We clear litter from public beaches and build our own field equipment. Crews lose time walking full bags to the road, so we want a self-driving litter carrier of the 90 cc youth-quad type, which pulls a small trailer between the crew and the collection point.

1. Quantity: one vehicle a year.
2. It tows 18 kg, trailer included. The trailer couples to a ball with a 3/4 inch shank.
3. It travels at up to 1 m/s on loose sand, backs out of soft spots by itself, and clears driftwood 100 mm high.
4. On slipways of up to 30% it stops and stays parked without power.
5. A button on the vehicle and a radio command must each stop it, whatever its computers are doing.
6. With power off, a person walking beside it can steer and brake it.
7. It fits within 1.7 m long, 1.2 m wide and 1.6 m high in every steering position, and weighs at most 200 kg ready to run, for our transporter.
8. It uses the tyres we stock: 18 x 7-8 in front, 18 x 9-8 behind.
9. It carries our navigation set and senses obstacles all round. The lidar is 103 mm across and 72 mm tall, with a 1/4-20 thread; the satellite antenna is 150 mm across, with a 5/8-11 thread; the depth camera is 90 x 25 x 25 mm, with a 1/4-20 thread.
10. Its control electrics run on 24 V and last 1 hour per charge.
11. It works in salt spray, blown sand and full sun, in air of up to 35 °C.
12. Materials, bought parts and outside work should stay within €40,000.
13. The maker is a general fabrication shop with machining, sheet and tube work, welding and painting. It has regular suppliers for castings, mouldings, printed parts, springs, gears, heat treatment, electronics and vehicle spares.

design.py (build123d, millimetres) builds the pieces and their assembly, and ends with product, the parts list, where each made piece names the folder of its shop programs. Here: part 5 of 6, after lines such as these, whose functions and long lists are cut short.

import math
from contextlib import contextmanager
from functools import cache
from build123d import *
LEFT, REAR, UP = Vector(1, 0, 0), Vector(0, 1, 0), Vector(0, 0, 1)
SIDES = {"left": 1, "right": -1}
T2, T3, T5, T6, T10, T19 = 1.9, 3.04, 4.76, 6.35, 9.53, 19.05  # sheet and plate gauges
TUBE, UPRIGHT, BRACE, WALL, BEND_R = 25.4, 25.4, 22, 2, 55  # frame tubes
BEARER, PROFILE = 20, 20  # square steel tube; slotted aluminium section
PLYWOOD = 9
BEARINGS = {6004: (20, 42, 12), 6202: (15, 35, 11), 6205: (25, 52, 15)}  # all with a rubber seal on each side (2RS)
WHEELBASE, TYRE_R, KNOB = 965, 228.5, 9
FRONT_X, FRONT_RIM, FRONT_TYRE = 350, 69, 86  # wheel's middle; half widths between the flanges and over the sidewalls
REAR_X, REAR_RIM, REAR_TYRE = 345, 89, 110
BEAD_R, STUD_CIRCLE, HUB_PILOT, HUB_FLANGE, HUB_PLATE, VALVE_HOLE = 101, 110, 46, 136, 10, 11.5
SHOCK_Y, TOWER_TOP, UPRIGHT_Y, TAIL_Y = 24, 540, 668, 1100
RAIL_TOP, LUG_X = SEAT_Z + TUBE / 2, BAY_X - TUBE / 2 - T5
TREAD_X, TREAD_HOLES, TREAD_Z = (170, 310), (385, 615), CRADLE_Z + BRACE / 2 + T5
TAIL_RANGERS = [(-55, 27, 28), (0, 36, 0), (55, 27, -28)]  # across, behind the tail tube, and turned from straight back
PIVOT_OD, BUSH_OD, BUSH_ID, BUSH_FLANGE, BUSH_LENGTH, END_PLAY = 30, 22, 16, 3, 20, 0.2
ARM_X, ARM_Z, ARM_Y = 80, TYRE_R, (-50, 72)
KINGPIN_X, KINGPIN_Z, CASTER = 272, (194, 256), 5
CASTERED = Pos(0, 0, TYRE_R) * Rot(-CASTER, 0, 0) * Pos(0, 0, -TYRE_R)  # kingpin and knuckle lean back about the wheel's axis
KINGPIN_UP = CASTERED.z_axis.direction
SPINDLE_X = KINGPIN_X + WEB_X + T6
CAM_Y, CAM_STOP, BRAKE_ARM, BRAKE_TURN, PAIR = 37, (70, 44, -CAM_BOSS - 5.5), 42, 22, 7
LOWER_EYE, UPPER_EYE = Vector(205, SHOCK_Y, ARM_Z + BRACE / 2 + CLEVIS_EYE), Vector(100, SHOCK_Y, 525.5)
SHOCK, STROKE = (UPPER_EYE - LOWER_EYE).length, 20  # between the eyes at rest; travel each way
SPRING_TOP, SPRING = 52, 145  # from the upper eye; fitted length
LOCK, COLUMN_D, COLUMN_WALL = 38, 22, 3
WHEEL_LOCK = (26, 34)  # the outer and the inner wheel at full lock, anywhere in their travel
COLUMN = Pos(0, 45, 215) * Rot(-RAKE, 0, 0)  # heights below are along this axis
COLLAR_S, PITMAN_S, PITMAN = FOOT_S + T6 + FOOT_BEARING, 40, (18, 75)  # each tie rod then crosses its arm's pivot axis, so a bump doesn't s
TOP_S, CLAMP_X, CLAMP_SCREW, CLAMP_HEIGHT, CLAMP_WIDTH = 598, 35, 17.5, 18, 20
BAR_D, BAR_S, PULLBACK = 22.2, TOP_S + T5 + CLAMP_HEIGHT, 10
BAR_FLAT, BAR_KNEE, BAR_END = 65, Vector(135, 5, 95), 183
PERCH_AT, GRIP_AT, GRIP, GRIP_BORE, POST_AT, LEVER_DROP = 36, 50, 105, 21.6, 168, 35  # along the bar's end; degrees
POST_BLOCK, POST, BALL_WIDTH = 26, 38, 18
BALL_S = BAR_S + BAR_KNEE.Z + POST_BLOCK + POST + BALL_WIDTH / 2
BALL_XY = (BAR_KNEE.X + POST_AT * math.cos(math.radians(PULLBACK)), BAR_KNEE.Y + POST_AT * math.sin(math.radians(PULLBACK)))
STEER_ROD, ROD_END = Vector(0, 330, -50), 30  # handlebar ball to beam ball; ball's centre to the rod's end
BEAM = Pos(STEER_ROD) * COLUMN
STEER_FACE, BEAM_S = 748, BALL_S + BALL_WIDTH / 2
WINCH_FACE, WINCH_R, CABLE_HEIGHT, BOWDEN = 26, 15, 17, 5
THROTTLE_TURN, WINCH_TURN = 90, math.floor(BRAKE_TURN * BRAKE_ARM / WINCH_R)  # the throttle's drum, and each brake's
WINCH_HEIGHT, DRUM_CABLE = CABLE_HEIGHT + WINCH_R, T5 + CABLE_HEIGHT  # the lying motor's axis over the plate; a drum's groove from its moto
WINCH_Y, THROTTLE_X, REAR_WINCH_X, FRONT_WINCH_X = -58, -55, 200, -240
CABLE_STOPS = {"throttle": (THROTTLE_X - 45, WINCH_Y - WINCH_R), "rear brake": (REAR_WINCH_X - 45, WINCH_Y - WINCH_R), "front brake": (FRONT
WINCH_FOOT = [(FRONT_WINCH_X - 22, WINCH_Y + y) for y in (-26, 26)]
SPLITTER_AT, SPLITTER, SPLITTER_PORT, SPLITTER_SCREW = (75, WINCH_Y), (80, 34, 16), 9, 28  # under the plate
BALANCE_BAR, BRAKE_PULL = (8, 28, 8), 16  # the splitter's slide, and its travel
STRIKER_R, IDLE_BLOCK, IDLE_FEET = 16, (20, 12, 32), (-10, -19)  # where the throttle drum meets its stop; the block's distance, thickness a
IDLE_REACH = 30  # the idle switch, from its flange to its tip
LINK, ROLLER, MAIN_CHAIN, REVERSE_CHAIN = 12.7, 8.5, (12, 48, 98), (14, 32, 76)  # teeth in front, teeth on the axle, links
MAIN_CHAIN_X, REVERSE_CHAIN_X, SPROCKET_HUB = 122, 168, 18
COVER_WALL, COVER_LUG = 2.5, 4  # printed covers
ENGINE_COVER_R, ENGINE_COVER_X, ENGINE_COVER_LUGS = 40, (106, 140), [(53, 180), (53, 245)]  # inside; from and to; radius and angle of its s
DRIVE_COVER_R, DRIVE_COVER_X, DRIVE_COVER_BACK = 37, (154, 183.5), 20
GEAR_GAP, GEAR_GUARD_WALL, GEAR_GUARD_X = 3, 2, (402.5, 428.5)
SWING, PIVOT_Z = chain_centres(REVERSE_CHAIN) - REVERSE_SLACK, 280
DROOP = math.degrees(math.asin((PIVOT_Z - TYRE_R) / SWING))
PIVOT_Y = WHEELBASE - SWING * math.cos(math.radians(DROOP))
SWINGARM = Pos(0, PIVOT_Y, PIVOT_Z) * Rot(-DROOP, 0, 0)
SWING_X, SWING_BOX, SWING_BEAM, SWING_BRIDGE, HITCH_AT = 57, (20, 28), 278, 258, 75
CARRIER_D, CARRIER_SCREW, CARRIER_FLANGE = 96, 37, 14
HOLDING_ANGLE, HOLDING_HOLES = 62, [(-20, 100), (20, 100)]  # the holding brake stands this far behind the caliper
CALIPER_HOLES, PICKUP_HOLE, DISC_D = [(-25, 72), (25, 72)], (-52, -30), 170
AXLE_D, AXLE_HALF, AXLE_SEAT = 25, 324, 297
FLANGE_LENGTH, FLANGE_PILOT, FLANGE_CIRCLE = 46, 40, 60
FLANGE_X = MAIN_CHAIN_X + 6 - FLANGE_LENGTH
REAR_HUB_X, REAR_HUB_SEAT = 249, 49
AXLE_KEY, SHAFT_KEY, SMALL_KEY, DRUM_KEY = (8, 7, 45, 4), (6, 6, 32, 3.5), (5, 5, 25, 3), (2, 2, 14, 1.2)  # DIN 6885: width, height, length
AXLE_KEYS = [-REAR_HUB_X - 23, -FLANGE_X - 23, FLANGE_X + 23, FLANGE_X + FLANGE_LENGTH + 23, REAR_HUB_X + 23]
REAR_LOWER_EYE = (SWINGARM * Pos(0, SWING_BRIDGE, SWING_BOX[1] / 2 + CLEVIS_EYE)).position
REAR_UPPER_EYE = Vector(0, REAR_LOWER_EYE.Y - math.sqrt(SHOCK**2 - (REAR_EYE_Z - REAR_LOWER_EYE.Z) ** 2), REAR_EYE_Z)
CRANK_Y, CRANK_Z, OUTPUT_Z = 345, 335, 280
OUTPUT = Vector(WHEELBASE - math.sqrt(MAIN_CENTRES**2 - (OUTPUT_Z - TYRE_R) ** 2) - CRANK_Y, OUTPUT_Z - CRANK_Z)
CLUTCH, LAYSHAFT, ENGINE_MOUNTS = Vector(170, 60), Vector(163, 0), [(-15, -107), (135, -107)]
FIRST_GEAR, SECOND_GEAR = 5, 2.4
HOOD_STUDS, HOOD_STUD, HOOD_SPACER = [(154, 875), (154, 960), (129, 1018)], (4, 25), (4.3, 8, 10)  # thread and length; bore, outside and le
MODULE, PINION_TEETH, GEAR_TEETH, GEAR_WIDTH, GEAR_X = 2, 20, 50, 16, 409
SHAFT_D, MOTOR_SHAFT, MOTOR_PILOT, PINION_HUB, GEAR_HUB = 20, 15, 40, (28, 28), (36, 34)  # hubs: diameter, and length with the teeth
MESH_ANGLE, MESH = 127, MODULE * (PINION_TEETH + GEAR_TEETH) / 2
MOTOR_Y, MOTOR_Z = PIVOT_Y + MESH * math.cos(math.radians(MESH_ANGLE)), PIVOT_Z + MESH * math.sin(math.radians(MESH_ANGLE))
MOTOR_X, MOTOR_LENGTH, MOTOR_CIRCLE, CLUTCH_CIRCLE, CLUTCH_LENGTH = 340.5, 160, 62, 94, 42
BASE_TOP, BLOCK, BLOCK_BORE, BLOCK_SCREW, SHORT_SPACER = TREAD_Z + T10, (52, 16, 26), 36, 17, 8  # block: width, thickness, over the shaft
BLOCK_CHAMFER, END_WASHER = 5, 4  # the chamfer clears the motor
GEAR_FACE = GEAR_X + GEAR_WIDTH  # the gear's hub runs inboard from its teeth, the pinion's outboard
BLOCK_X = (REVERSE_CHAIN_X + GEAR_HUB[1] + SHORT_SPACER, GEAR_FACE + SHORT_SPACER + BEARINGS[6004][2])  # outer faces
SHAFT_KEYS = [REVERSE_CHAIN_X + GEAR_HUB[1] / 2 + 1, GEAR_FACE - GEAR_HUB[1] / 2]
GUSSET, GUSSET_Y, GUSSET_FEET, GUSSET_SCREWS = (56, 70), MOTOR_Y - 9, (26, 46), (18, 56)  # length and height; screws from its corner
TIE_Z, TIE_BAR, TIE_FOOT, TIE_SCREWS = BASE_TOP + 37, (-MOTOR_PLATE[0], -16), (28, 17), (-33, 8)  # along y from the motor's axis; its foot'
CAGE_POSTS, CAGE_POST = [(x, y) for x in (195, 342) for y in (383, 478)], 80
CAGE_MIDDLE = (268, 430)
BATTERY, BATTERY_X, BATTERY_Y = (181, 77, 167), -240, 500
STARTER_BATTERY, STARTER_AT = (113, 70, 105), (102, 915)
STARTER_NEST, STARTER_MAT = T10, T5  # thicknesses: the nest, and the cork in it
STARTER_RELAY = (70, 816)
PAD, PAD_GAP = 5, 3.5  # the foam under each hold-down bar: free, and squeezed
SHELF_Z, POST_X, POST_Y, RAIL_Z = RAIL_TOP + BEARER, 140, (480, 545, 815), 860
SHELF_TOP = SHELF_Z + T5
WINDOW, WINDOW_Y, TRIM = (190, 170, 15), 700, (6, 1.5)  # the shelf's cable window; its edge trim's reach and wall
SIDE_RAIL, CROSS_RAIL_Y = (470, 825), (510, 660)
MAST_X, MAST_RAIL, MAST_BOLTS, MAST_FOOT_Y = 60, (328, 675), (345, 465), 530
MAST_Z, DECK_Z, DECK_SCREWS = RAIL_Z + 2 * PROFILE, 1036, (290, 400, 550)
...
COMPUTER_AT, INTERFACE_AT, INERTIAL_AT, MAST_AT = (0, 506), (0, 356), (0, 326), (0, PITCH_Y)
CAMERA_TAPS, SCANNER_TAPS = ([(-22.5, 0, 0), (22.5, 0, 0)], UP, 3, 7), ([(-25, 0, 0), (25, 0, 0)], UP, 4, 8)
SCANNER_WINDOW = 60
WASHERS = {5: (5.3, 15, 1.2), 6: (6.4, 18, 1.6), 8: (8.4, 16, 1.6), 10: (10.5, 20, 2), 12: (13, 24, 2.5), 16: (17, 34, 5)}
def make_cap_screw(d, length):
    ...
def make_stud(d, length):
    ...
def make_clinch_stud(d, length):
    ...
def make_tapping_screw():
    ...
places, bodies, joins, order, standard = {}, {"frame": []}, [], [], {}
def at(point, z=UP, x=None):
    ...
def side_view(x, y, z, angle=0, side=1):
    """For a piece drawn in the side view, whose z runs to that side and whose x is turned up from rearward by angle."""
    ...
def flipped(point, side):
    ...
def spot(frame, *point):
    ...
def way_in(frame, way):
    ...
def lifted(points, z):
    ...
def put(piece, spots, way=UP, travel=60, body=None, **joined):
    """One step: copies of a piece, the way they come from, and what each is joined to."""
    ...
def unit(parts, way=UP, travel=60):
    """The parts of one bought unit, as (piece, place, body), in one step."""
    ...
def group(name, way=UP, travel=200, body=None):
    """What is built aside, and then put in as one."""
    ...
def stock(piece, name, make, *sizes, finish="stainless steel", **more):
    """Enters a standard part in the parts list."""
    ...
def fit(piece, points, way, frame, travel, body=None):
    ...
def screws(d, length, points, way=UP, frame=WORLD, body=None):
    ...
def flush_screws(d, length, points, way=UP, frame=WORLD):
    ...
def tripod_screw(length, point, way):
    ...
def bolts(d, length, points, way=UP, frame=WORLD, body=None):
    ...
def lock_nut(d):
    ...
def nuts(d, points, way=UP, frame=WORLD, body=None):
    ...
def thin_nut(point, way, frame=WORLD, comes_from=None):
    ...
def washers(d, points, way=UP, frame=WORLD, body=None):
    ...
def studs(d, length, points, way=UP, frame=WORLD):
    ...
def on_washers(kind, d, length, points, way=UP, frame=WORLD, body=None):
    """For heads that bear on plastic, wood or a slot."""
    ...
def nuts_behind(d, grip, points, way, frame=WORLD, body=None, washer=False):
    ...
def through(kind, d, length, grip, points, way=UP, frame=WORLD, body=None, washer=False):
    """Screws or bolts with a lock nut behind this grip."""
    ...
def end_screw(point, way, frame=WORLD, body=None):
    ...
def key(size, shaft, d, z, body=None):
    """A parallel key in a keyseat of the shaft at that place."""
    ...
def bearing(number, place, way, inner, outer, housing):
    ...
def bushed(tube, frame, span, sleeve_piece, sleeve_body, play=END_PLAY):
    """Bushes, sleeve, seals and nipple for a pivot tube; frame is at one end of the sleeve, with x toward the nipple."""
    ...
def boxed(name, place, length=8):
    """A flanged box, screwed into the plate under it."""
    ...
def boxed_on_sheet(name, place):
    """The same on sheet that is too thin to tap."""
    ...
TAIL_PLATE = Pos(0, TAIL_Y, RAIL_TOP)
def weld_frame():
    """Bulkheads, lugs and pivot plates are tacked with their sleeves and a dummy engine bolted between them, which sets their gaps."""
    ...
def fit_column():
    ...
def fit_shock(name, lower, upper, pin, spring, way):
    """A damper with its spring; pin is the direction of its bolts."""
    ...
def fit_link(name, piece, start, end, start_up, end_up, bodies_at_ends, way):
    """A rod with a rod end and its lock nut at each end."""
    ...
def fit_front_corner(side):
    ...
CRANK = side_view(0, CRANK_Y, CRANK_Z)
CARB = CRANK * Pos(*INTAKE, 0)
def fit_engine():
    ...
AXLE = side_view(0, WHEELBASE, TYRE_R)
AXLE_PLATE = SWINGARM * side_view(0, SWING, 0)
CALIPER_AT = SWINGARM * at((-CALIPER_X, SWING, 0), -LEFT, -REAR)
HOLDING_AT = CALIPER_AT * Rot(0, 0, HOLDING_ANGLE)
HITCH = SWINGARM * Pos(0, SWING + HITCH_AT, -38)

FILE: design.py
def fit_swingarm():
    up, back = SWINGARM.z_axis.direction, SWINGARM.y_axis.direction
    pivot, beam_x, width = SWINGARM * at((-LUG_X, 0, 0), LEFT), SWING_X - SWING_BOX[0] / 2, BEARINGS[6205][2]
    with group("swingarm", back, 450, "swingarm"):
        tube = put("Swingarm pivot tube", pivot * Pos(0, 0, BUSH_FLANGE + END_PLAY))
        beams = put("Swingarm beam", [SWINGARM * side_view(s * beam_x, 0, 0) for s in SIDES.values()], back, weld=tube)
        bridge = put("Swingarm bridge", SWINGARM * Pos(0, SWING_BRIDGE, 0), up, weld=beams)
        put("Shock clevis", SWINGARM * at((0, SWING_BRIDGE, SWING_BOX[1] / 2), UP, REAR), up, weld=bridge)
        plates = [put("Axle plate", AXLE_PLATE * Pos(0, 0, s * (SWING_X + T6 / 2) - T6 / 2), LEFT * s, weld=beam) for s, beam in zip(SIDES.values(), beams)]
        put("Hitch", HITCH, back, weld=plates)
        bushed(tube, pivot, 2 * LUG_X, "Swingarm sleeve", "frame")
        with group("axle carrier", -up, 120):
            carrier = put("Axle carrier", AXLE_PLATE * Rot(0, 0, 180))
            for s in SIDES.values():
                bearing(6205, AXLE * at((0, 0, s * (BEARING_X - width)), UP * s), LEFT * s, "axle", "swingarm", carrier)
                put("Axle seal", AXLE * at((0, 0, s * BEARING_X), UP * s), LEFT * s, press=carrier)
                if s > 0:
                    put("Carrier spacer", AXLE * Pos(0, 0, width - BEARING_X), -LEFT, 120, "axle")
        put("Caliper carrier", AXLE_PLATE * Pos(0, 0, -CALIPER_X), -LEFT)
        for s, face, length in ((1, SWING_X + T6, 20), (-1, CALIPER_X, 30)):
            on_washers(bolts, 10, length, [(0, y, s * face) for y in (-CARRIER_SCREW, CARRIER_SCREW)], UP * s, AXLE_PLATE)
        studs(6, 60, [(CARRIER_D / 2 - ADJUSTER_TAPS[3] + 60, 0, s * ADJUSTER_X) for s in (-1, 1)], LEFT, AXLE_PLATE)
        nuts(6, [(HITCH_AT + T5, 0, s * ADJUSTER_X) for s in (-1, 1)], LEFT, AXLE_PLATE)  # they draw the carrier back to tension the main chain
        put("Wheel sensor", AXLE_PLATE * at((*PICKUP_HOLE, -CALIPER_X), -UP), -LEFT, 40)
        thin_nut((*PICKUP_HOLE, -CALIPER_X), -UP, AXLE_PLATE)
        put("Rear axle", AXLE, LEFT, 420, "axle")
        for side, s in SIDES.items():
            end, out = AXLE * at((0, 0, 0), UP * s), LEFT * s
            put("Seal sleeve", end * Pos(0, 0, BEARING_X), out, 300, "axle")
            for k, wheel in enumerate(["Axle sprocket", "Reverse sprocket"] if s > 0 else ["Brake disc"]):
                x = FLANGE_X + k * FLANGE_LENGTH
                key(AXLE_KEY, AXLE, AXLE_D, s * (x + FLANGE_LENGTH / 2), "axle")
                with group(f"{side} flange {k + 1}", out, 260, "axle"):
                    put("Axle flange", end * Pos(0, 0, x))
                    face = x + MAIN_CHAIN_X - FLANGE_X
                    put(wheel, end * Pos(0, 0, face), out)
                    screws(8, 16 if s > 0 else 12, circle_of(FLANGE_CIRCLE, z=face + (T6 if s > 0 else T3)), UP, end)
            put(side.capitalize() + " axle spacer", end * Pos(0, 0, x + FLANGE_LENGTH), out, 220, "axle")
            key(AXLE_KEY, AXLE, AXLE_D, s * AXLE_KEYS[-1], "axle")
            with group(side + " rear hub", out, 100, "axle"):
                hub = put("Rear hub", end * Pos(0, 0, REAR_HUB_X))
                put("Wheel stud", [end * Pos(p) for p in circle_of(STUD_CIRCLE, z=REAR_X - T2 - HUB_PLATE)], -out, 40, press=hub)
            washers(16, [(0, 0, REAR_HUB_X + REAR_HUB_SEAT)], UP, end, "axle")
            nuts(16, [(0, 0, REAR_HUB_X + REAR_HUB_SEAT + WASHERS[16][2])], UP, end, "axle")
        unit([("Caliper", CALIPER_AT, "swingarm"), ("Caliper lever", CALIPER_AT * Pos(CALIPER_CAM) * Rot(0, 0, 90), "caliper lever")], up)
        on_washers(bolts, 8, 30, lifted(CALIPER_HOLES, -2 * T6), -UP, CALIPER_AT)
        put("Holding brake", HOLDING_AT, HOLDING_AT.y_axis.direction, 80)
        bolts(8, 20, lifted(HOLDING_HOLES, -T6), -UP, HOLDING_AT)
    through(bolts, 12, 180, 2 * (LUG_X + T5), [(-LUG_X - T5, PIVOT_Y, PIVOT_Z)], -LEFT)
    fit_shock("rear", REAR_LOWER_EYE, REAR_UPPER_EYE, LEFT, "Rear spring", REAR + UP * 0.2)
    through(bolts, 10, 45, TUBE + 2 * T3, [REAR_UPPER_EYE - LEFT * (TUBE / 2 + T3)], -LEFT)
    through(bolts, 10, 45, TUBE + 2 * T3, [REAR_LOWER_EYE - LEFT * (TUBE / 2 + T3)], -LEFT, body="swingarm")
    put("Main chain", side_view(MAIN_CHAIN_X, CRANK_Y + OUTPUT.X, OUTPUT_Z, -MAIN_SLOPE), "wound", body="swingarm")
    cover = CRANK * Pos(OUTPUT + UP * ENGINE_COVER_X[0])
    put("Engine sprocket cover", cover, LEFT, 45)
    on_washers(screws, 6, 16, lifted(ENGINE_COVER_SCREWS, COVER_LUG), UP, cover)


REVERSE_MOTOR_AT = side_view(MOTOR_X, MOTOR_Y, MOTOR_Z)
CAGE_TOP = BASE_TOP + CAGE_POST + T6

def fit_reverse_drive():
    phase = chain_rollers(REVERSE_CHAIN, SWING, DROOP)[1] - DROOP
    shaft = side_view(0, PIVOT_Y, PIVOT_Z, phase)
    pinion_phase = MESH_ANGLE + 180 + 180 / PINION_TEETH + (MESH_ANGLE - phase) * GEAR_TEETH / PINION_TEETH
    clutch, armature = side_view(CLUTCH_X, MOTOR_Y, MOTOR_Z), side_view(CLUTCH_X, MOTOR_Y, MOTOR_Z, pinion_phase)
    width = BEARINGS[6004][2]
    with group("reverse drive", [UP * 2, LEFT * 350]):
        put("Reverse base", Pos(BASE_AT + UP * TREAD_Z))
        with group("countershaft", UP, 120, "countershaft"):
            put("Countershaft", shaft * Pos(0, 0, SHAFT_FROM))
            key(SHAFT_KEY, shaft, SHAFT_D, SHAFT_KEYS[1])
            put("Reverse gear", shaft * at((0, 0, GEAR_FACE), -UP), LEFT)
            put("Short spacer", shaft * Pos(0, 0, GEAR_FACE), LEFT)
            put("Long spacer", shaft * Pos(0, 0, BLOCK_X[0] + width), -LEFT, 260)
            for s, x in zip((1, -1), BLOCK_X):
                place = at((x, PIVOT_Y, PIVOT_Z), LEFT * s, REAR * s)
                with group(f"bearing block at {x:.0f}", -LEFT * s, 70, "frame"):
                    bearing(6004, place, -LEFT * s, "countershaft", "frame", put("Bearing block", place))
            put("Short spacer", shaft * Pos(0, 0, BLOCK_X[0] - SHORT_SPACER), -LEFT)
            key(SHAFT_KEY, shaft, SHAFT_D, SHAFT_KEYS[0])
            put("Drive sprocket", shaft * Pos(0, 0, REVERSE_CHAIN_X), -LEFT)
            for end in (shaft * Pos(0, 0, BLOCK_X[1]), shaft * at((0, 0, REVERSE_CHAIN_X), -UP)):
                put("End washer", end, end.z_axis.direction, 20)
                screws(6, 16, [(0, 0, END_WASHER)], UP, end)
        flush_screws(8, 25, lifted(BLOCK_FEET, TREAD_Z), -UP)
        with group("reverse motor", [polar(1, MESH_ANGLE).X * 8 * REAR + UP * 10, UP * 150]):
            put("Reverse motor plate", REVERSE_MOTOR_AT)
            put("Motor gusset", at((MOTOR_X, GUSSET_Y - T10 / 2, BASE_TOP), REAR, -LEFT), -LEFT)
            screws(5, 30, [(CLUTCH_X, GUSSET_Y, BASE_TOP + z) for z in GUSSET_SCREWS], LEFT)
            with group("keyed gearmotor", -LEFT, 60):
                output = REVERSE_MOTOR_AT * Rot(0, 0, pinion_phase)
                unit([("Reverse motor", REVERSE_MOTOR_AT, "frame"), ("Reverse motor shaft", output, "reverse motor")])
                key(SMALL_KEY, output, MOTOR_SHAFT, CLUTCH_KEY_AT, "reverse motor")
            flush_screws(6, 30, lifted(REVERSE_TAPS[0], T19), UP, REVERSE_MOTOR_AT)
            unit([("Clutch housing", clutch, "frame"), ("Clutch rotor", armature, "reverse motor"), ("Clutch armature", armature, "reverse pinion")], LEFT)
            screws(5, 14, circle_of(CLUTCH_CIRCLE, z=5), UP, clutch)
            key(SMALL_KEY, armature, MOTOR_SHAFT, PINION_KEY_AT, "reverse pinion")
            put("Reverse pinion", armature * Pos(0, 0, PINION_AT), LEFT, body="reverse pinion")
            end_screw((0, 0, PINION_AT + PINION_HUB[1]), UP, armature, "reverse pinion")
        flush_screws(8, 25, lifted(PLATE_FEET, TREAD_Z), -UP)
        flush_screws(5, 20, lifted(BRACKET_FEET, TREAD_Z), -UP)
        outer = BLOCK_X[1] - BLOCK[1] / 2
        put("Gear guard", side_view(GEAR_GUARD_X[0], PIVOT_Y, PIVOT_Z), LEFT, 50)
        on_washers(screws, 6, 16, [(outer, PIVOT_Y + BLOCK[0] / 2 + COVER_LUG, TIE_Z)], REAR)
        put("Gear tie", Pos(CLUTCH_X, MOTOR_Y, TIE_Z - T19 / 2), -REAR, 65)
        screws(6, 70, [(outer, MOTOR_Y + TIE_BAR[0], TIE_Z)], -REAR)
        screws(6, 35, [(MOTOR_X, MOTOR_Y + y, TIE_Z) for y in TIE_SCREWS], -LEFT)
        boxed("Reverse driver", Pos(*CAGE_MIDDLE, BASE_TOP), 10)
        put("Cage post", [Pos(p) for p in lifted(CAGE_POSTS, BASE_TOP)])
        flush_screws(5, 20, lifted(CAGE_POSTS, TREAD_Z), -UP)
        put("Cage lid", Pos(*CAGE_MIDDLE, BASE_TOP + CAGE_POST))
        screws(5, 16, lifted(CAGE_POSTS, CAGE_TOP))
        boxed("Contactor", Pos(*CAGE_MIDDLE, CAGE_TOP))
    on_washers(bolts, 8, 16, lifted(TREAD_SCREWS, TREAD_Z - T5), -UP)
    put("Reverse chain", side_view(REVERSE_CHAIN_X, PIVOT_Y, PIVOT_Z, -DROOP), "wound", body="swingarm")


def fit_guards():
    """They go on after the chains."""
    put("Drive sprocket cover", side_view(DRIVE_COVER_X[0], PIVOT_Y, PIVOT_Z), [-REAR * 106, LEFT * 100, UP * 200, LEFT * 220])
    lug = at((BLOCK_X[0] + BLOCK[1] / 2, PIVOT_Y - BLOCK[0] / 2 - COVER_LUG, TIE_Z), -REAR)
    for piece, place in (("Washer M6", lug), ("Screw M6x16", lug * Pos(0, 0, WASHERS[6][2]))):
        put(piece, place, [-REAR * 80, LEFT * 260])
    guard = AXLE_PLATE * Pos(0, 0, SWING_X + T6) * Rot(0, 0, GUARD_SLOPE)
    put("Chain guard", guard, guard.x_axis.direction, 420, "swingarm")
    on_washers(bolts, 8, 25, lifted(CALIPER_HOLES, SWING_X), -UP, AXLE_PLATE, "swingarm")
    nuts(8, lifted(CALIPER_HOLES, SWING_X + T6 + T3), UP, AXLE_PLATE, "swingarm")


def strap_down(bar, middle, posts):
    with group(bar.lower(), UP, 30):
        name = put(bar, Pos(middle))
        put("Battery pad", Pos(middle), -UP, 10, glue=name)
    screws(5, 14, lifted(posts, middle[2] + T5))


def fit_batteries():
    floor = TREAD_Z + T5
    with group("battery tray", -LEFT, 300):
        put("Battery tray", Pos(BATTERY_X, BATTERY_Y, TREAD_Z))
        put("Battery nest", Pos(BATTERY_X, BATTERY_Y, floor))
        put("Battery post", [Pos(p) for p in lifted(BATTERY_POSTS, floor + T5)])
        flush_screws(5, 20, lifted(BATTERY_POSTS, TREAD_Z), -UP)
    through(bolts, 8, 30, 3 * T5, [(-x, y, floor + T5) for x, y in TREAD_SCREWS], washer=True)
    for s in (1, -1):
        put("Main battery", at((BATTERY_X, BATTERY_Y + s * BATTERY[1] / 2, floor), UP, LEFT * s), UP, 200)
    top = floor + BATTERY[2] + PAD_GAP
    strap_down("Battery bar", (BATTERY_X, BATTERY_Y, top), BATTERY_POSTS)
    boxed("Main breaker", at((BATTERY_X, BATTERY_Y, top + T5), UP, REAR))


BAR = COLUMN * Pos(0, 0, BAR_S)
PLATE = COLUMN * Pos(0, 0, TOP_S)
BALANCE_AT = PLATE * Pos(*SPLITTER_AT, -SPLITTER[2] / 2) * Pos(BRAKE_PULL / 2, 0, 0)
WINCHES = {
    "throttle": PLATE * Pos(THROTTLE_X, WINCH_Y, 0),
    "rear brake": PLATE * Pos(REAR_WINCH_X, WINCH_Y, 0),
    "front brake": PLATE * at((FRONT_WINCH_X, WINCH_Y, T5 + WINCH_HEIGHT), LEFT),
}


def bar_end(s, along=0):
    """On the end of the handlebar: x runs outward along it and z up the column."""
    return BAR * at(flipped(BAR_KNEE + polar(along, PULLBACK), s), UP, flipped(polar(1, PULLBACK), s))


def perch_at(s):
    return bar_end(s, PERCH_AT) * Rot(90 + s * (90 + LEVER_DROP), 0, 0)


def fit_handlebar():
    up = COLUMN.z_axis.direction
    with group("actuator plate", up, 200, "column"):
        put("Actuator plate", PLATE)
        put("Brake motor bracket", PLATE * at((FRONT_WINCH_X, WINCH_Y, T5), UP, -REAR), up)
        through(screws, 5, 16, T3 + T5, lifted(WINCH_FOOT, T5 + T3), UP, PLATE)
        for name, place in WINCHES.items():
            axis, wall = place.z_axis.direction, T3 if name == "front brake" else T5
            unit([("Cable motor", place, "column"), ("Cable motor shaft", place, name + " drum")], -axis, 40)
            screws(3, 8 if wall == T3 else 10, lifted(WINCH_TAPS[0], wall), UP, place)
            key(DRUM_KEY, place, 8, DRUM_KEY_AT, name + " drum")
            put("Cable drum", place * Pos(0, 0, DRUM_AT), axis, 25, name + " drum")
            if name == "throttle":  # a long screw of class 12.9 locks this drum, and strikes the idle switch
                screw, length = stock("Striker screw M4x20", "ISO4762 M4x20", make_cap_screw, 4, 20, finish="zinc steel"), 20
            else:
                screw, length = stock("Set screw M4x6", "ISO4026 M4x6", make_stud, 4, 6), 6
            fit(screw, [(0, SHAFT_FLAT + length, DRUM_AT + DRUM_SCREW)], REAR, place, 12, name + " drum")
            stop = PLATE * at((*CABLE_STOPS[name], T5), UP, REAR if name == "front brake" else LEFT)
            put("Cable stop", stop, up, 30)
            mouth = stop * at((-STOP_BAR / 2, 0, CABLE_HEIGHT), -LEFT, UP)
            with group(name + " adjuster", mouth.z_axis.direction, 20):
                put("Cable adjuster", mouth * Pos(0, 0, 7))
                thin_nut((0, 0, 0), UP, mouth, -UP)
        put("Idle block", PLATE * Pos(IDLE_AT + UP * T5), up, 30)
        screws(4, 10, lifted(STOP_FEET, 0), -UP, PLATE)
        put("Idle switch", PLATE * at((IDLE_AT.X + IDLE_BLOCK[1] - IDLE_REACH, IDLE_AT.Y, T5 + STRIKER_Z), LEFT), LEFT, IDLE_REACH + 5)
        unit([("Cable splitter", PLATE * Pos(SPLITTER_AT), "column"), ("Balance bar", BALANCE_AT, "balance bar")], -up, 20)
        screws(4, 10, lifted(SPLITTER_FEET, T5), UP, PLATE)
    put("Bar clamp", [BAR * at((x, 0, 0), -UP, REAR) for x in (-CLAMP_X, CLAMP_X)], up, body="column")
    with group("handlebar", up, 100, "column"):
        bar = put("Handlebar", BAR)
        lean = Vector(0, RISER.Y, RISER.Z).normalized()
        put("Crossbar", BAR * at(flipped(CROSSBAR_END, -1), LEFT.cross(lean), LEFT), way_in(BAR, lean), weld=bar)
        for side, s in SIDES.items():
            out, post = bar_end(s).x_axis.direction, bar_end(s, POST_AT)
            perch, _ = unit([("Lever perch", perch_at(s), "column"), ("Brake lever", perch_at(s) * Pos(LEVER_PIN), side + " lever")], out, 170)
            joins.append([perch, bar, "clamp"])
            put("Grip", bar_end(s, GRIP_AT) * at((0, 0, 0), LEFT), out, 140, press=bar)
            put("Bar end plug", bar_end(s, BAR_END) * at((0, 0, 0), LEFT), out, 20, press=bar)
            put("Post block", post * Rot(0, 0, 90), up, clamp=bar)
            put("Bar clamp", post * at((0, 0, 0), -UP, REAR), -up, clamp=bar)
            screws(6, 35, [(0, y, -CLAMP_HEIGHT) for y in (-CLAMP_SCREW, CLAMP_SCREW)], -UP, post)
    put("Bar clamp", [BAR * at((x, 0, 0), UP, REAR) for x in (-CLAMP_X, CLAMP_X)], up, 25, "column", clamp=bar)
    screws(6, 50, lifted(CLAMP_SCREWS, CLAMP_HEIGHT), UP, BAR, "column")


PANEL_X = POST_X + PROFILE / 2


def build_upper_frame():
    half, motor = PROFILE / 2, BEAM * Pos(0, 0, STEER_FACE)
    up = BEAM.z_axis.direction
    with group("upper frame", UP, 150):
        shelf = put("Shelf", Pos(*SHELF_AT, SHELF_Z))
        put("Edge trim", Pos(0, WINDOW_Y, SHELF_Z), "wound", clamp=shelf)
        boxed("Starter relay", at((*STARTER_RELAY, SHELF_TOP), UP, -LEFT))
        for piece, feet in (("Frame post", POST_FEET), ("Tower post", TOWER_POSTS), ("Outrigger post", OUTRIGGER_POSTS)):
            put(piece, [Pos(p) for p in lifted(feet, SHELF_TOP)])
            screws(5, 14, lifted(feet, SHELF_Z), -UP)
        put("Starter battery nest", Pos(*STARTER_AT, SHELF_TOP))
        put("Short post", [Pos(p) for p in lifted(STARTER_POSTS, SHELF_TOP + STARTER_NEST)])
        screws(5, 25, lifted(STARTER_POSTS, SHELF_Z), -UP)
        with group("muffler shield", -UP, 30):
            hood_top = SHELF_Z - HOOD_SPACER[2]
            hood = put("Muffler shield", at((*HOOD_AT, hood_top), -UP, REAR))
            put(stock("Clinch stud M4x25", "STUD M4x25", make_clinch_stud, *HOOD_STUD), [Pos(p) for p in lifted(HOOD_STUDS, hood_top - T3)], -UP, 30, press=hood)
            put("Shield spacer", [Pos(p) for p in lifted(HOOD_STUDS, hood_top)], UP, 30)
        nuts(4, lifted(HOOD_STUDS, SHELF_TOP))
        with group("top rails", UP):
            put("Cross rail", [at((half - POST_X, y, RAIL_Z + half), LEFT) for y in CROSS_RAIL_Y])
            for s in SIDES.values():
                put("Side rail", at((s * POST_X, SIDE_RAIL[0], RAIL_Z + half), REAR), LEFT * s)
                on_washers(screws, 5, 30, [(s * PANEL_X, y, RAIL_Z + half) for y in CROSS_RAIL_Y], LEFT * s)
            put("Mast rail", [at((s * MAST_X, MAST_RAIL[0], MAST_Z - half), REAR) for s in SIDES.values()])
            with group("steering motor", up, 260):
                put("Steering motor plate", Pos(STEER_PLATE_AT))
                unit([("Steering motor", motor, "frame"), ("Steering motor shaft", motor, "steering beam")], -up)
                screws(5, 12, lifted(STEER_TAPS[0], T5), UP, motor)
                key(SMALL_KEY, motor, 15, STEER_KEY_AT, "steering beam")
                put("Torque limiter", motor * Pos(0, 0, LIMITER_AT), up, body="steering beam")
                end_screw((0, 0, LIMITER_AT + LIMITER_BORE), UP, motor, "steering beam")
            through(screws, 5, 55, 2 * PROFILE + T5, [(s * MAST_X, CROSS_RAIL_Y[0], MAST_Z + T5) for s in SIDES.values()], washer=True)
            crossings = [(s * MAST_X, CROSS_RAIL_Y[1], MAST_Z) for s in SIDES.values()]
            on_washers(screws, 5, 50, crossings)
            nuts_behind(5, 2 * PROFILE, crossings, UP, washer=True)
            put("Controller", Pos(0, CONTROLLER_Y, MAST_Z))
            on_washers(screws, 5, 30, [(s * MAST_X, CONTROLLER_Y, MAST_Z - PROFILE) for s in SIDES.values()], -UP)
        on_washers(screws, 5, 30, lifted(POST_FEET, RAIL_Z + PROFILE))
        for s in SIDES.values():
            put("Mast side", side_view(s * MAST_SIDE_X - T10 / 2, MAST_BOLTS[0], MAST_Z - half), -REAR, 320)
            through(screws, 5, 40, PROFILE + T10, [(s * (MAST_SIDE_X + T10 / 2), y, MAST_Z - half) for y in MAST_BOLTS], LEFT * s, washer=True)
        screws(5, 14, lifted(MAST_FEET, SHELF_Z), -UP)
        put("Stop button", side_view(MAST_SIDE_X + T10 / 2, sum(STOP_SCREWS) / 2, DECK_Z - 8), LEFT)
        screws(4, 16, [(MAST_SIDE_X - T10 / 2, y, DECK_Z - 8) for y in STOP_SCREWS], -LEFT)
        put("Side panel", side_view(PANEL_X, *PANEL_AT), LEFT)
        through(screws, 5, 35, PROFILE + T3, [(PANEL_X + T3, y, z) for y in POST_Y[1:] for z in PANEL_BOLTS], LEFT, washer=True)
        for name, (y, z) in PANEL_BOXES.items():
            boxed_on_sheet(name, side_view(PANEL_X + T3, y, z, 0 if name == "Steering driver" else 180))
    bolts(6, 35, lifted(SHELF_BOLTS, SHELF_TOP))
    put(lock_nut(6), [at(p, -UP) for p in lifted(SHELF_BOLTS, RAIL_TOP)], [-UP * 45, -LEFT * 220])
    put("Starter battery mat", Pos(*STARTER_AT, SHELF_TOP), UP, 180)
    put("Starter battery", at((*STARTER_AT, SHELF_TOP + STARTER_MAT), UP, -REAR), UP, 180)
    top = SHELF_TOP + STARTER_NEST + SHADE_POST
    strap_down("Starter battery bar", (*STARTER_AT, top), STARTER_POSTS)
    boxed("Key switch", at((*STARTER_AT, top + T5), UP, REAR))
    deck = SHELF_TOP + OUTRIGGER_POST
    with group("outrigger"):
        put("Outrigger", Pos(*OUTRIGGER_POSTS[0], deck))
        put("Rear sensor", [at((OUTRIGGER_X, y, deck + T6), UP, REAR) for y in RANGERS])
        screws(3, 12, [(OUTRIGGER_X, y + k * RANGER_SCREW, deck) for y in RANGERS for k in (-1, 1)], -UP)
    screws(5, 16, lifted(OUTRIGGER_POSTS, deck + T6))
    for ranger in TAIL_RANGERS:
        place = TAIL_PLATE * tail_ranger(*ranger)
        put("Rear sensor", place * Pos(0, 0, T6))
        screws(3, 12, RANGER_TAPS[0], -UP, place)


BOX_AT = Pos(0, BOX_Y, TRAY_Z + PLYWOOD)
BOARDS_AT = BOX_AT * Pos(0, 0, BOX_WALL + BOX_BOSS + CARRIER_BOSS)
ROOF_TOP = ROOF_Z + T5


def build_rear_tower():
    studs(5, 30, lifted(TOWER_POSTS, TRAY_Z + PLYWOOD / 2 + 15))
    with group("board box", UP, 300):
        put("Box tray", Pos(0, BOX_Y, TRAY_Z))
        put("Board box", BOX_AT)
        with group("boards", UP, 160):
            put("Board carrier", BOX_AT * Pos(0, 0, BOX_WALL + BOX_BOSS))
            put("Stop board", BOARDS_AT * Pos(STOP_BOARD_AT))
            put("Driver board", [BOARDS_AT * Pos(p) for p in DRIVER_BOARDS])
            fit(stock("Tapping screw 2.9x9.5", "TAPPING 2.9x9.5", make_tapping_screw), lifted(BOARD_SCREWS, BOARD), UP, BOARDS_AT, 15)
        screws(4, 10, lifted(BOX_BOSSES, BOX_WALL + BOX_BOSS + CARRIER_FLOOR), UP, BOX_AT)
        for lead, point in SOCKET_SPOTS.items():
            fit(panel_socket(lead), [point], -REAR, BOX_AT, 20)
        fit("Socket nut", [p + REAR * BOX_WALL for p in SOCKET_SPOTS.values()], REAR, BOX_AT, 12)
        on_washers(screws, 5, 25, lifted(BOX_BOLTS, -PLYWOOD), -UP, BOX_AT)  # with these and its plugs out, the box slides back from under the roof
        nuts(5, lifted(BOX_BOLTS, BOX_LUG), UP, BOX_AT)
        put("Board box lid", BOX_AT * Pos(0, 0, BOX[2]))
        screws(4, 12, lifted(ENCLOSURE_SCREWS, BOX[2] + 4), UP, BOX_AT)
    put("Tower post", [Pos(p) for p in lifted(TOWER_POSTS, TRAY_Z + PLYWOOD)])
    with group("tower roof"):
        put("Tower roof", Pos(0, BOX_Y, ROOF_Z))
        boxed("Router", at((*ROUTER, ROOF_TOP), UP, -LEFT))
        put("Short post", [Pos(p) for p in lifted(SHADE_POSTS, ROOF_TOP)])
        screws(5, 14, lifted(SHADE_POSTS, ROOF_Z), -UP)
        post = put("Antenna post", Pos(*ANTENNA, ROOF_TOP))
        screws(8, 20, [(*ANTENNA, ROOF_Z)], -UP)
        for piece, post_piece, feet, height, way in (("Gnss receiver", "Receiver post", RECEIVER_FEET, RECEIVER_POST, LEFT), ("Radio stop", "Radio post", RADIO_FEET, RADIO_POST, REAR)):
            with group(piece.lower()):
                put(piece, at((Vector(feet[0]) + Vector(feet[1])) / 2 + UP * (ROOF_TOP + height), UP, way))
                studs(4, 16, lifted(feet, ROOF_TOP + height - 8), -UP)
                put(post_piece, [Pos(p) for p in lifted(feet, ROOF_TOP)], -UP)
            screws(4, 12, lifted(feet, ROOF_Z), -UP)
    screws(5, 14, lifted(TOWER_POSTS, ROOF_TOP))
    put("Sun shade", Pos(*SHADE_AT, ROOF_TOP + SHADE_POST))
    on_washers(screws, 5, 20, lifted(SHADE_POSTS, ROOF_TOP + SHADE_POST + PLYWOOD))
    arm = Pos(*ANTENNA, CAMERA_ARM_Z)
    with group("rear camera", UP, 120):
        put("Rear camera arm", arm, clamp=post)
        put("Rear camera", arm * at(Vector(CAMERA_SEAT) + UP * 10, -UP, -LEFT), -UP)
        screws(4, 12, [Vector(CAMERA_SEAT) + UP * 16], UP, arm)
        through(screws, 4, 25, 18, [(-23, 9, 13)], REAR, arm)
    put("Antenna", Pos(*ANTENNA, ROOF_TOP + ANTENNA_POST), UP, 30)


DECK_TOP, CAGE_FLOOR = DECK_Z + T6, CAGE_Z + T5
CAGE_ROOF = CAGE_FLOOR + LIDAR_POST


def gimbal_pivot(point, way, body):
    """A disc and a screw that squeeze the two cheeks together."""
    put("Gimbal disc", at(point, way), way, 15, body)
    through(bolts, 8, 40, DISC[1] + 2 * T10, [Vector(point) + way * DISC[1]], way, body=body)


def build_mast():
    with group("deck"):
        put("Mast deck", Pos(*MAST_AT, DECK_Z))
        put("Gimbal cheek", [at((0, y, ROLL_Z), -REAR) for y in (ROLL_Y[0] + T10, ROLL_Y[1])])
        screws(4, 14, lifted(DECK_CHEEKS, DECK_Z), -UP)
        put("Depth camera", at((0, DEPTH_CAMERA_Y, DECK_Z), -UP, -LEFT), -UP)
        tripod_screw(13, (0, DEPTH_CAMERA_Y, DECK_TOP), UP)
        boxed("Lidar interface", at((*INTERFACE_AT, DECK_TOP), UP, -LEFT))
    screws(4, 14, [(s * MAST_SIDE_X, y, DECK_TOP) for s in (-1, 1) for y in DECK_SCREWS])
    with group("tier", UP, 100, "mast tier"):
        put("Mast tier", Pos(*MAST_AT, TIER_Z))
        put("Gimbal cheek", [at((0, y, ROLL_Z), REAR) for y in (ROLL_Y[0] + T10, ROLL_Y[1] - 2 * T10)], -UP)
        screws(4, 14, lifted(ROLL_CHEEKS, TIER_Z + T5))
        put("Gimbal cheek", [side_view(x, PITCH_Y, PITCH_Z) for x in (-PITCH_X, PITCH_X - T10)])
        screws(4, 14, lifted(TIER_CHEEKS, TIER_Z), -UP)
    for y, way in zip(ROLL_Y, (-REAR, REAR)):
        gimbal_pivot((0, y, ROLL_Z), way, "frame")
    boxed("Computer", Pos(*COMPUTER_AT, DECK_TOP))
    with group("lidar cage", UP, 100, "mast head"):
        put("Lidar floor", Pos(*MAST_AT, CAGE_Z))
        put("Gimbal cheek", [side_view(x, PITCH_Y, PITCH_Z, 180) for x in (T10 - PITCH_X, PITCH_X - 2 * T10)], -UP)
        screws(4, 14, lifted(PITCH_CHEEKS, CAGE_FLOOR))
        boxed("Inertial unit", at((*INERTIAL_AT, CAGE_Z), -UP, -LEFT))  # it tilts with the lidar, wherever the gimbal is set
        put("Lidar", Pos(0, LIDAR_Y, CAGE_FLOOR))
        tripod_screw(11, (0, LIDAR_Y, CAGE_Z), -UP)
        unit([("Mast camera", Pos(0, CAMERA_Y, CAGE_FLOOR)), ("Camera lens", at((0, CAMERA_Y - 8, CAGE_FLOOR + 30), -REAR))])
        screws(3, 10, [(x, CAMERA_Y, CAGE_Z) for x, _, _ in CAMERA_TAPS[0]], -UP)
        put("Lidar post", [Pos(p) for p in lifted(LIDAR_POSTS, CAGE_FLOOR)])
        screws(4, 12, lifted(LIDAR_POSTS, CAGE_Z), -UP)
        with group("lidar roof"):
            put("Lidar roof", Pos(*MAST_AT, CAGE_ROOF))
            unit([("Scanner", Pos(0, SCANNER_Y, CAGE_ROOF + T5)), ("Scanner window", at((0, SCANNER_Y - 19, CAGE_ROOF + T5 + SCANNER_WINDOW), -REAR))])
            screws(4, 12, [(x, SCANNER_Y, CAGE_ROOF) for x, _, _ in SCANNER_TAPS[0]], -UP)
            put("Swivel antenna", Pos(*SWIVEL_ANTENNA, CAGE_ROOF + T5), UP, 15)
            put("Stub antenna", [Pos(p) for p in lifted(STUB_ANTENNAS, CAGE_ROOF + T5)], UP, 15)
        screws(4, 12, lifted(LIDAR_POSTS, CAGE_ROOF + T5))
    for s in SIDES.values():
        gimbal_pivot((s * PITCH_X, PITCH_Y, PITCH_Z), LEFT * s, "mast tier")


def fit_steering_beam():
    up, beam = BEAM.z_axis.direction, BEAM * Pos(0, 0, BEAM_S)
    put("Steering beam", beam, [up * 15, REAR * 150], body="steering beam")
    screws(5, 20, circle_of(36, z=T10), UP, beam, "steering beam")
    put("Angle magnet", beam * Pos(0, 0, T10), up, 15, "steering beam")
    plate = BEAM * Pos(0, 0, STEER_FACE + T5)
    with group("angle sensor", up, 60):
        put("Angle sensor bracket", plate)
        put("Angle sensor", plate * Pos(0, 0, ANGLE_RISE), -up, 15)
        screws(3, 8, lifted(ANGLE_TAPS[0], ANGLE_RISE + T3), UP, plate)
    through(screws, 4, 14, T3 + T5, lifted(ANGLE_FEET, T3), UP, plate)

def fit_steering_rods():
    up = BEAM.z_axis.direction
    for side, s in SIDES.items():
        ball = spot(COLUMN, s * BALL_XY[0], BALL_XY[1], BALL_S)
        put("Ball post", at(ball - up * (BALL_WIDTH / 2 + POST), up), up, body="column")
        fit_link(side + " steering rod", "Steering rod", ball + STEER_ROD, ball, up, up, ("steering beam", "column"), LEFT * s)
        screws(8, 70, [ball + up * BALL_WIDTH / 2], up, body="column")
        through(screws, 8, 40, T10 + BALL_WIDTH, [ball + STEER_ROD + up * (BALL_WIDTH / 2 + T10)], up, body="steering beam")


def fit_wheels():
    for side, s in SIDES.items():
        for end, x, y, width, body in (("Front", FRONT_X, 0, FRONT_RIM, side + " wheel"), ("Rear", REAR_X, WHEELBASE, REAR_RIM, "axle")):
            centre, out = at((s * x, y, TYRE_R), LEFT * s), LEFT * s
            with group(f"{side} {end.lower()} wheel", out, 220, body):
                inner = put(end + " rim half", centre * at((0, 0, 0), -UP))
                outer = put(end + " outer rim half", centre, out, weld=inner)  # all round the well, air-tight
                valve = centre * Location(valve_seat(width))
                put("Tyre valve", valve, -valve.z_axis.direction, 28, press=outer)
                put(end + " tyre", centre * Rot(0, 0, -90 * s), out, 220, press=[inner, outer])
            fit("Wheel nut", circle_of(STUD_CIRCLE, z=T2), UP, centre, 25, body)


def plan_assembly():
    weld_frame()
    fit_column()
    for side in SIDES:
        fit_front_corner(side)
    fit_engine()
    fit_swingarm()
    fit_reverse_drive()
    fit_guards()
    fit_batteries()
    fit_handlebar()
    build_upper_frame()
    fit_steering_beam()
    build_mast()
    fit_steering_rods()
    build_rear_tower()
    fit_wheels()


# ---------------------------------------------------------------- joints


def travel_range(pivot, axis, moving, fixed):
    """The angles about a pivot at which a shock's moving eye has used its stroke."""

    def angle(length):
        low, high = -20, 20
        error = lambda a: (pivot + (moving - pivot).rotate(Axis((0, 0, 0), axis), a) - fixed).length - length
        for _ in range(30):
            middle = (low + high) / 2
            low, high = (middle, high) if error(middle) * error(low) > 0 else (low, middle)
        return round(low, 2)

    return sorted(angle(SHOCK + k * STROKE) for k in (-1, 1))


def damper_range(pivot, axis, moving, fixed):
    """How far a shock turns on its arm while the arm goes through its travel."""

    def angle(travel):
        upper = pivot + (fixed - pivot).rotate(Axis((0, 0, 0), axis), -travel)
        return round(math.degrees(math.asin((fixed - moving).normalized().cross((upper - moving).normalized()).dot(axis))), 2)

    return sorted(map(angle, travel_range(pivot, axis, moving, fixed)))


def joint(name, on, place, limits=None, kind="hinge", moves=None, **more):
    return {"name": name, "type": kind, "on": on, "moves": moves or name, "at": list(place.position), "axis": list(place.z_axis.direction), **({"range": limits} if limits else {}), **more}


def list_joints():
    up, ball_range = COLUMN.z_axis.direction, {"tilt": [-15, 15], "lean": [-15, 15], "turn": [-45, 45]}
    joints = [
        joint("steering", "frame", BEAM * Pos(0, 0, STEER_FACE), [-LOCK, LOCK], moves="steering beam"),  # stop to stop; the controller keeps 3 degrees inside
        joint("column", "frame", COLUMN * Pos(0, 0, COLLAR_S), [-LOCK, LOCK]),
        joint("swingarm", "frame", side_view(0, PIVOT_Y, PIVOT_Z), travel_range(SWINGARM.position, LEFT, REAR_LOWER_EYE, REAR_UPPER_EYE)),
        joint("axle", "swingarm", AXLE),
        joint("output shaft", "frame", CRANK * Pos(OUTPUT)),
        joint("layshaft", "frame", CRANK * Pos(LAYSHAFT)),
        joint("clutch shaft", "frame", CRANK * Pos(CLUTCH)),
        joint("crankshaft", "frame", CRANK),
        joint("countershaft", "frame", side_view(GEAR_X, PIVOT_Y, PIVOT_Z)),
        joint("reverse pinion", "frame", side_view(GEAR_X, MOTOR_Y, MOTOR_Z)),
        joint("reverse motor", "frame", REVERSE_MOTOR_AT),
        *[joint(name + " drum", "column", place, [0, THROTTLE_TURN if name == "throttle" else WINCH_TURN]) for name, place in WINCHES.items()],
        joint("balance bar", "column", BALANCE_AT * at((0, 0, 0), -LEFT), [0, BRAKE_PULL], "slide"),
        joint("throttle", "frame", CARB * Pos(THROTTLE_SHAFT), [0, 80]),
        joint("caliper lever", "swingarm", CALIPER_AT * at(CALIPER_CAM, -UP), [0, BRAKE_TURN]),
        joint("mast roll", "frame", at((0, ROLL_MIDDLE, ROLL_Z), REAR), [-MAST_TILT, MAST_TILT], moves="mast tier", holds_by=["Gimbal cheek-1", "Gimbal cheek-3"]),
        joint("mast pitch", "mast tier", side_view(0, PITCH_Y, PITCH_Z), [-MAST_TILT, MAST_TILT], moves="mast head", holds_by=["Gimbal cheek-5", "Gimbal cheek-7"]),
    ]
    loops, springs = [], []
    shocks = [("rear", "swingarm", SWINGARM.position, REAR_LOWER_EYE, REAR_UPPER_EYE, LEFT, "Rear spring-1")]
    for k, (side, s) in enumerate(SIDES.items(), 1):
        pivot, eyes = Vector(s * ARM_X, SHOCK_Y, ARM_Z), (flipped(LOWER_EYE, s), flipped(UPPER_EYE, s))
        ball = spot(COLUMN, s * BALL_XY[0], BALL_XY[1], BALL_S)
        joints += [
            joint(side + " arm", "frame", at(pivot, REAR), travel_range(pivot, REAR, *eyes)),
            joint(side + " kingpin", side + " arm", CASTERED * Pos(s * KINGPIN_X, 0, TYRE_R), sorted((-s * WHEEL_LOCK[0], s * WHEEL_LOCK[1])), moves=side + " knuckle"),
            joint(side + " wheel", side + " knuckle", side_view(s * FRONT_X, 0, TYRE_R)),
            joint(side + " brake cam", side + " knuckle", CASTERED * side_view(s * SPINDLE_X, -CAM_Y, TYRE_R, side=-1), [0, BRAKE_TURN]),
            joint(side + " tie rod", "column", at(flipped(PITMAN_BALL, s), up), ball_range, "ball"),
            joint(side + " steering rod", "steering beam", at(ball + STEER_ROD, up), ball_range, "ball"),
            joint(side + " lever", "column", perch_at(s) * Pos(LEVER_PIN), [-LEVER_TURN, 0], holds_by="hand"),
        ]
        loops += [{"between": [side + " tie rod", side + " knuckle"], "type": "ball", "at": list(flipped(KNUCKLE_BALL, s)), "axis": list(KINGPIN_UP)},
                  {"between": [side + " steering rod", "column"], "type": "ball", "at": list(ball), "axis": list(up)}]
        shocks.append((side, side + " arm", pivot, *eyes, REAR, f"Front spring-{k}"))
    for name, arm, pivot, lower, upper, pin, spring in shocks:
        axis = (upper - lower).normalized()
        joints += [joint(name + " damper", arm, at(lower, pin), damper_range(pivot, pin, lower, upper)),
                   joint(name + " damper rod", name + " damper", at(lower + axis * DAMPER_LENGTH, axis), [-STROKE, STROKE], "slide")]
        loops.append({"between": [name + " damper rod", "frame"], "at": list(upper), "axis": list(pin)})
        springs.append({"copy": spring, "from": [name + " damper", list(lower + axis * RING_AT)], "to": [name + " damper rod", list(upper - axis * SPRING_TOP)]})
    return joints, loops, springs


COUPLES = [
    {"follows": "output shaft", "drive": "axle", "between": ["Engine sprocket-1", "Axle sprocket-1"], "belt": "Main chain-1"},
    {"follows": "layshaft", "drive": "output shaft", "ratio": -SECOND_GEAR, "between": ["Layshaft-1", "Output shaft-1"], "unit": True},
    {"follows": "clutch shaft", "drive": "layshaft", "ratio": -FIRST_GEAR, "between": ["Clutch shaft-1", "Layshaft-1"], "unit": True},
    {"follows": "crankshaft", "drive": "clutch shaft", "between": ["Variator-1", "Clutch pulley-1"], "belt": "Drive belt-1"},
    {"follows": "countershaft", "drive": "axle", "between": ["Drive sprocket-1", "Reverse sprocket-1"], "belt": "Reverse chain-1"},
    {"follows": "reverse pinion", "drive": "countershaft", "ratio": -GEAR_TEETH / PINION_TEETH, "between": ["Reverse pinion-1", "Reverse gear-1"]},
    {"follows": "reverse motor", "drive": "reverse pinion", "ratio": 1, "between": ["Clutch rotor-1", "Clutch armature-1"]},
    {"follows": "throttle", "drive": "throttle drum", "ratio": WINCH_R / THROTTLE_R, "cable": True},
    # Each brake follows its drum; the hand levers pull the same brake levers as far, by cables of their own
    {"follows": "caliper lever", "drive": "rear brake drum", "ratio": WINCH_R / BRAKE_ARM, "cable": True},
    {"follows": "balance bar", "drive": "front brake drum", "ratio": math.radians(WINCH_R), "cable": True},
    *[{"follows": side + " brake cam", "drive": "balance bar", "ratio": math.degrees(1 / BRAKE_ARM), "cable": True} for side in SIDES],
]

# The engine drives the axle through 2.55 x 12 x 4 at 80%, so 2 N m of its 5 give the 200 at which the rear tyres slip on sand. Its clutch grips at 950 rpm,
# which is 0.47 m/s, and holds 100 N m at the axle from 0.6 m/s and 200 from 0.7. The controller works between 0.7 and 1 m/s (3600 to 5140 rpm at the crank),
# and lets the clutch slip only to pull away. The other drives are rated at their gearheads: in reverse 24 N m (30 peak) give 137 (171)
DRIVES = [
    {"joint": "axle", "by": ["Engine-1", "Crankshaft-1"], "rated": 100, "peak": 200, "speed": 252, "brake": True},
    {"joint": "reverse motor", "by": ["Reverse motor-1", "Reverse motor shaft-1"], "rated": 24, "peak": 30, "speed": 500},
    {"joint": "steering", "by": ["Steering motor-1", "Steering motor shaft-1"], "rated": 20, "peak": 24, "speed": 60},
    *[{"joint": name + " drum", "by": [f"Cable motor-{k}", f"Cable motor shaft-{k}"], "rated": 4, "peak": 4.5, "speed": 200} for k, name in enumerate(WINCHES, 1)],
]


# ---------------------------------------------------------------- cables and hoses

RED, BLACK, BLUE, GREY = "#a01822 plastic", "black rubber", "#2446a0 plastic", "#9a9ca2 plastic"


def on(piece, point, way, copy=1):
    """A place on a copy, and the way that a cable leaves it."""
    place, name = places[piece][copy - 1], f"{piece}-{copy}"
    return [next(body for body, copies in bodies.items() if name in copies), spot(place, point), way_in(place, way)]


def socket(box, x):
    _, width, height = BOXES[box]
    return on(box, (x, width / 2 + 1, height / 2), REAR)


def port(x):
    return on("Controller", (x, 46, 30), REAR)


def pole(battery, side, way, copy=1):
    """A ring terminal on a battery's post; side is 1 for plus."""
    length, width, height = BATTERY if battery == "Main battery" else STARTER_BATTERY
    return on(battery, Vector(side * (length / 2 - 14), width / 2 - 12, height + 5) + way * 6, way, copy)


def stop_plug(name):
    return on("Stop board", (*STOP_PLUGS[name], BOARD), UP)


def driver_plug(name, copy):
    return on("Driver board", (*DRIVER_PLUGS[name], BOARD), UP, copy)


def inside(lead):
    """The back of a lead's socket in the board box."""
    return on(panel_socket(lead), (0, 0, -SOCKET_INSIDE), -UP)


def outside(lead):
    return on(panel_socket(lead), (0, 0, SOCKET_OUTSIDE), UP)


def drum(copy):
    """An inner cable leaves its drum, and its casing the adjuster."""
    return on("Cable drum", (0, -WINCH_R, DRUM_GROOVE), -LEFT, copy), *[on("Cable adjuster", (0, 0, z), UP, copy) for z in (-ADJUSTER[0] - 3, ADJUSTER[1])]


def hand_lever(copy):
    return on("Brake lever", (-6, LEVER_CABLE, 0), -LEFT, copy), on("Lever perch", (-34, LEVER_PIN[1] + LEVER_CABLE, 0), -LEFT, copy)


def splitter(end, side):
    """Between the mouth and the balance bar; end is -1 where the cables go in."""
    mouth = on("Cable splitter", (end * (SPLITTER[0] / 2 + 8), side * SPLITTER_PORT, -SPLITTER[2] / 2), LEFT)
    bar = on("Balance bar", (end * BALANCE_BAR[0] / 2, side * SPLITTER_PORT, 0), LEFT * end)
    return (mouth, bar) if end < 0 else (bar, mouth)


def front_brake(copy):
    """Down through the stop on the brake plate to the cam's lever."""
    down = REAR * (1 if copy == 1 else -1)
    body, tip, _ = on("Brake cam", (BRAKE_ARM, 0, CAM_STOP[2]), UP, copy)
    return on("Brake plate", Vector(CAM_STOP[0], 0, CAM_STOP[2]) - down * (CAM_STOP[1] - 4), down, copy), [body, tip, UP]


def rear_brake(above=0):
    return on("Caliper", CALIPER_STOP + REAR * above, -LEFT), on("Caliper lever", (BRAKE_ARM, -4, 2), -REAR)


def coil_of(middle, across, radius, turns, pitch):
    """Spare length, wound up from the top and tied."""
    frame = at(middle, across)
    top = bearing_of(spot(frame.inverse(), Vector(middle) + UP))
    return [spot(frame, polar(radius - 2 * (k // 6), top + 60 * k) + UP * pitch * k / 6) for k in range(1, 6 * turns)]


def cable(d, finish, *route):
    """route: terminals, points along the way, and before those the name of the body that carries them."""
    stops, body = [], None
    for entry in route:
        if isinstance(entry, str):
            body = entry
        else:
            stops.append(list(entry) if isinstance(entry, list) else [body, Vector(entry), None])
            body = stops[-1][0]
    stops[-1][2] = -stops[-1][2]
    for before, here, after in zip(stops, stops[1:], stops[2:]):
        if here[2] is None:
            here[2] = (here[1] - before[1]).normalized() + (after[1] - here[1]).normalized()
    return {"d": d, "finish": finish, "through": [[body, list(point), list(way.normalized())] for body, point, way in stops]}
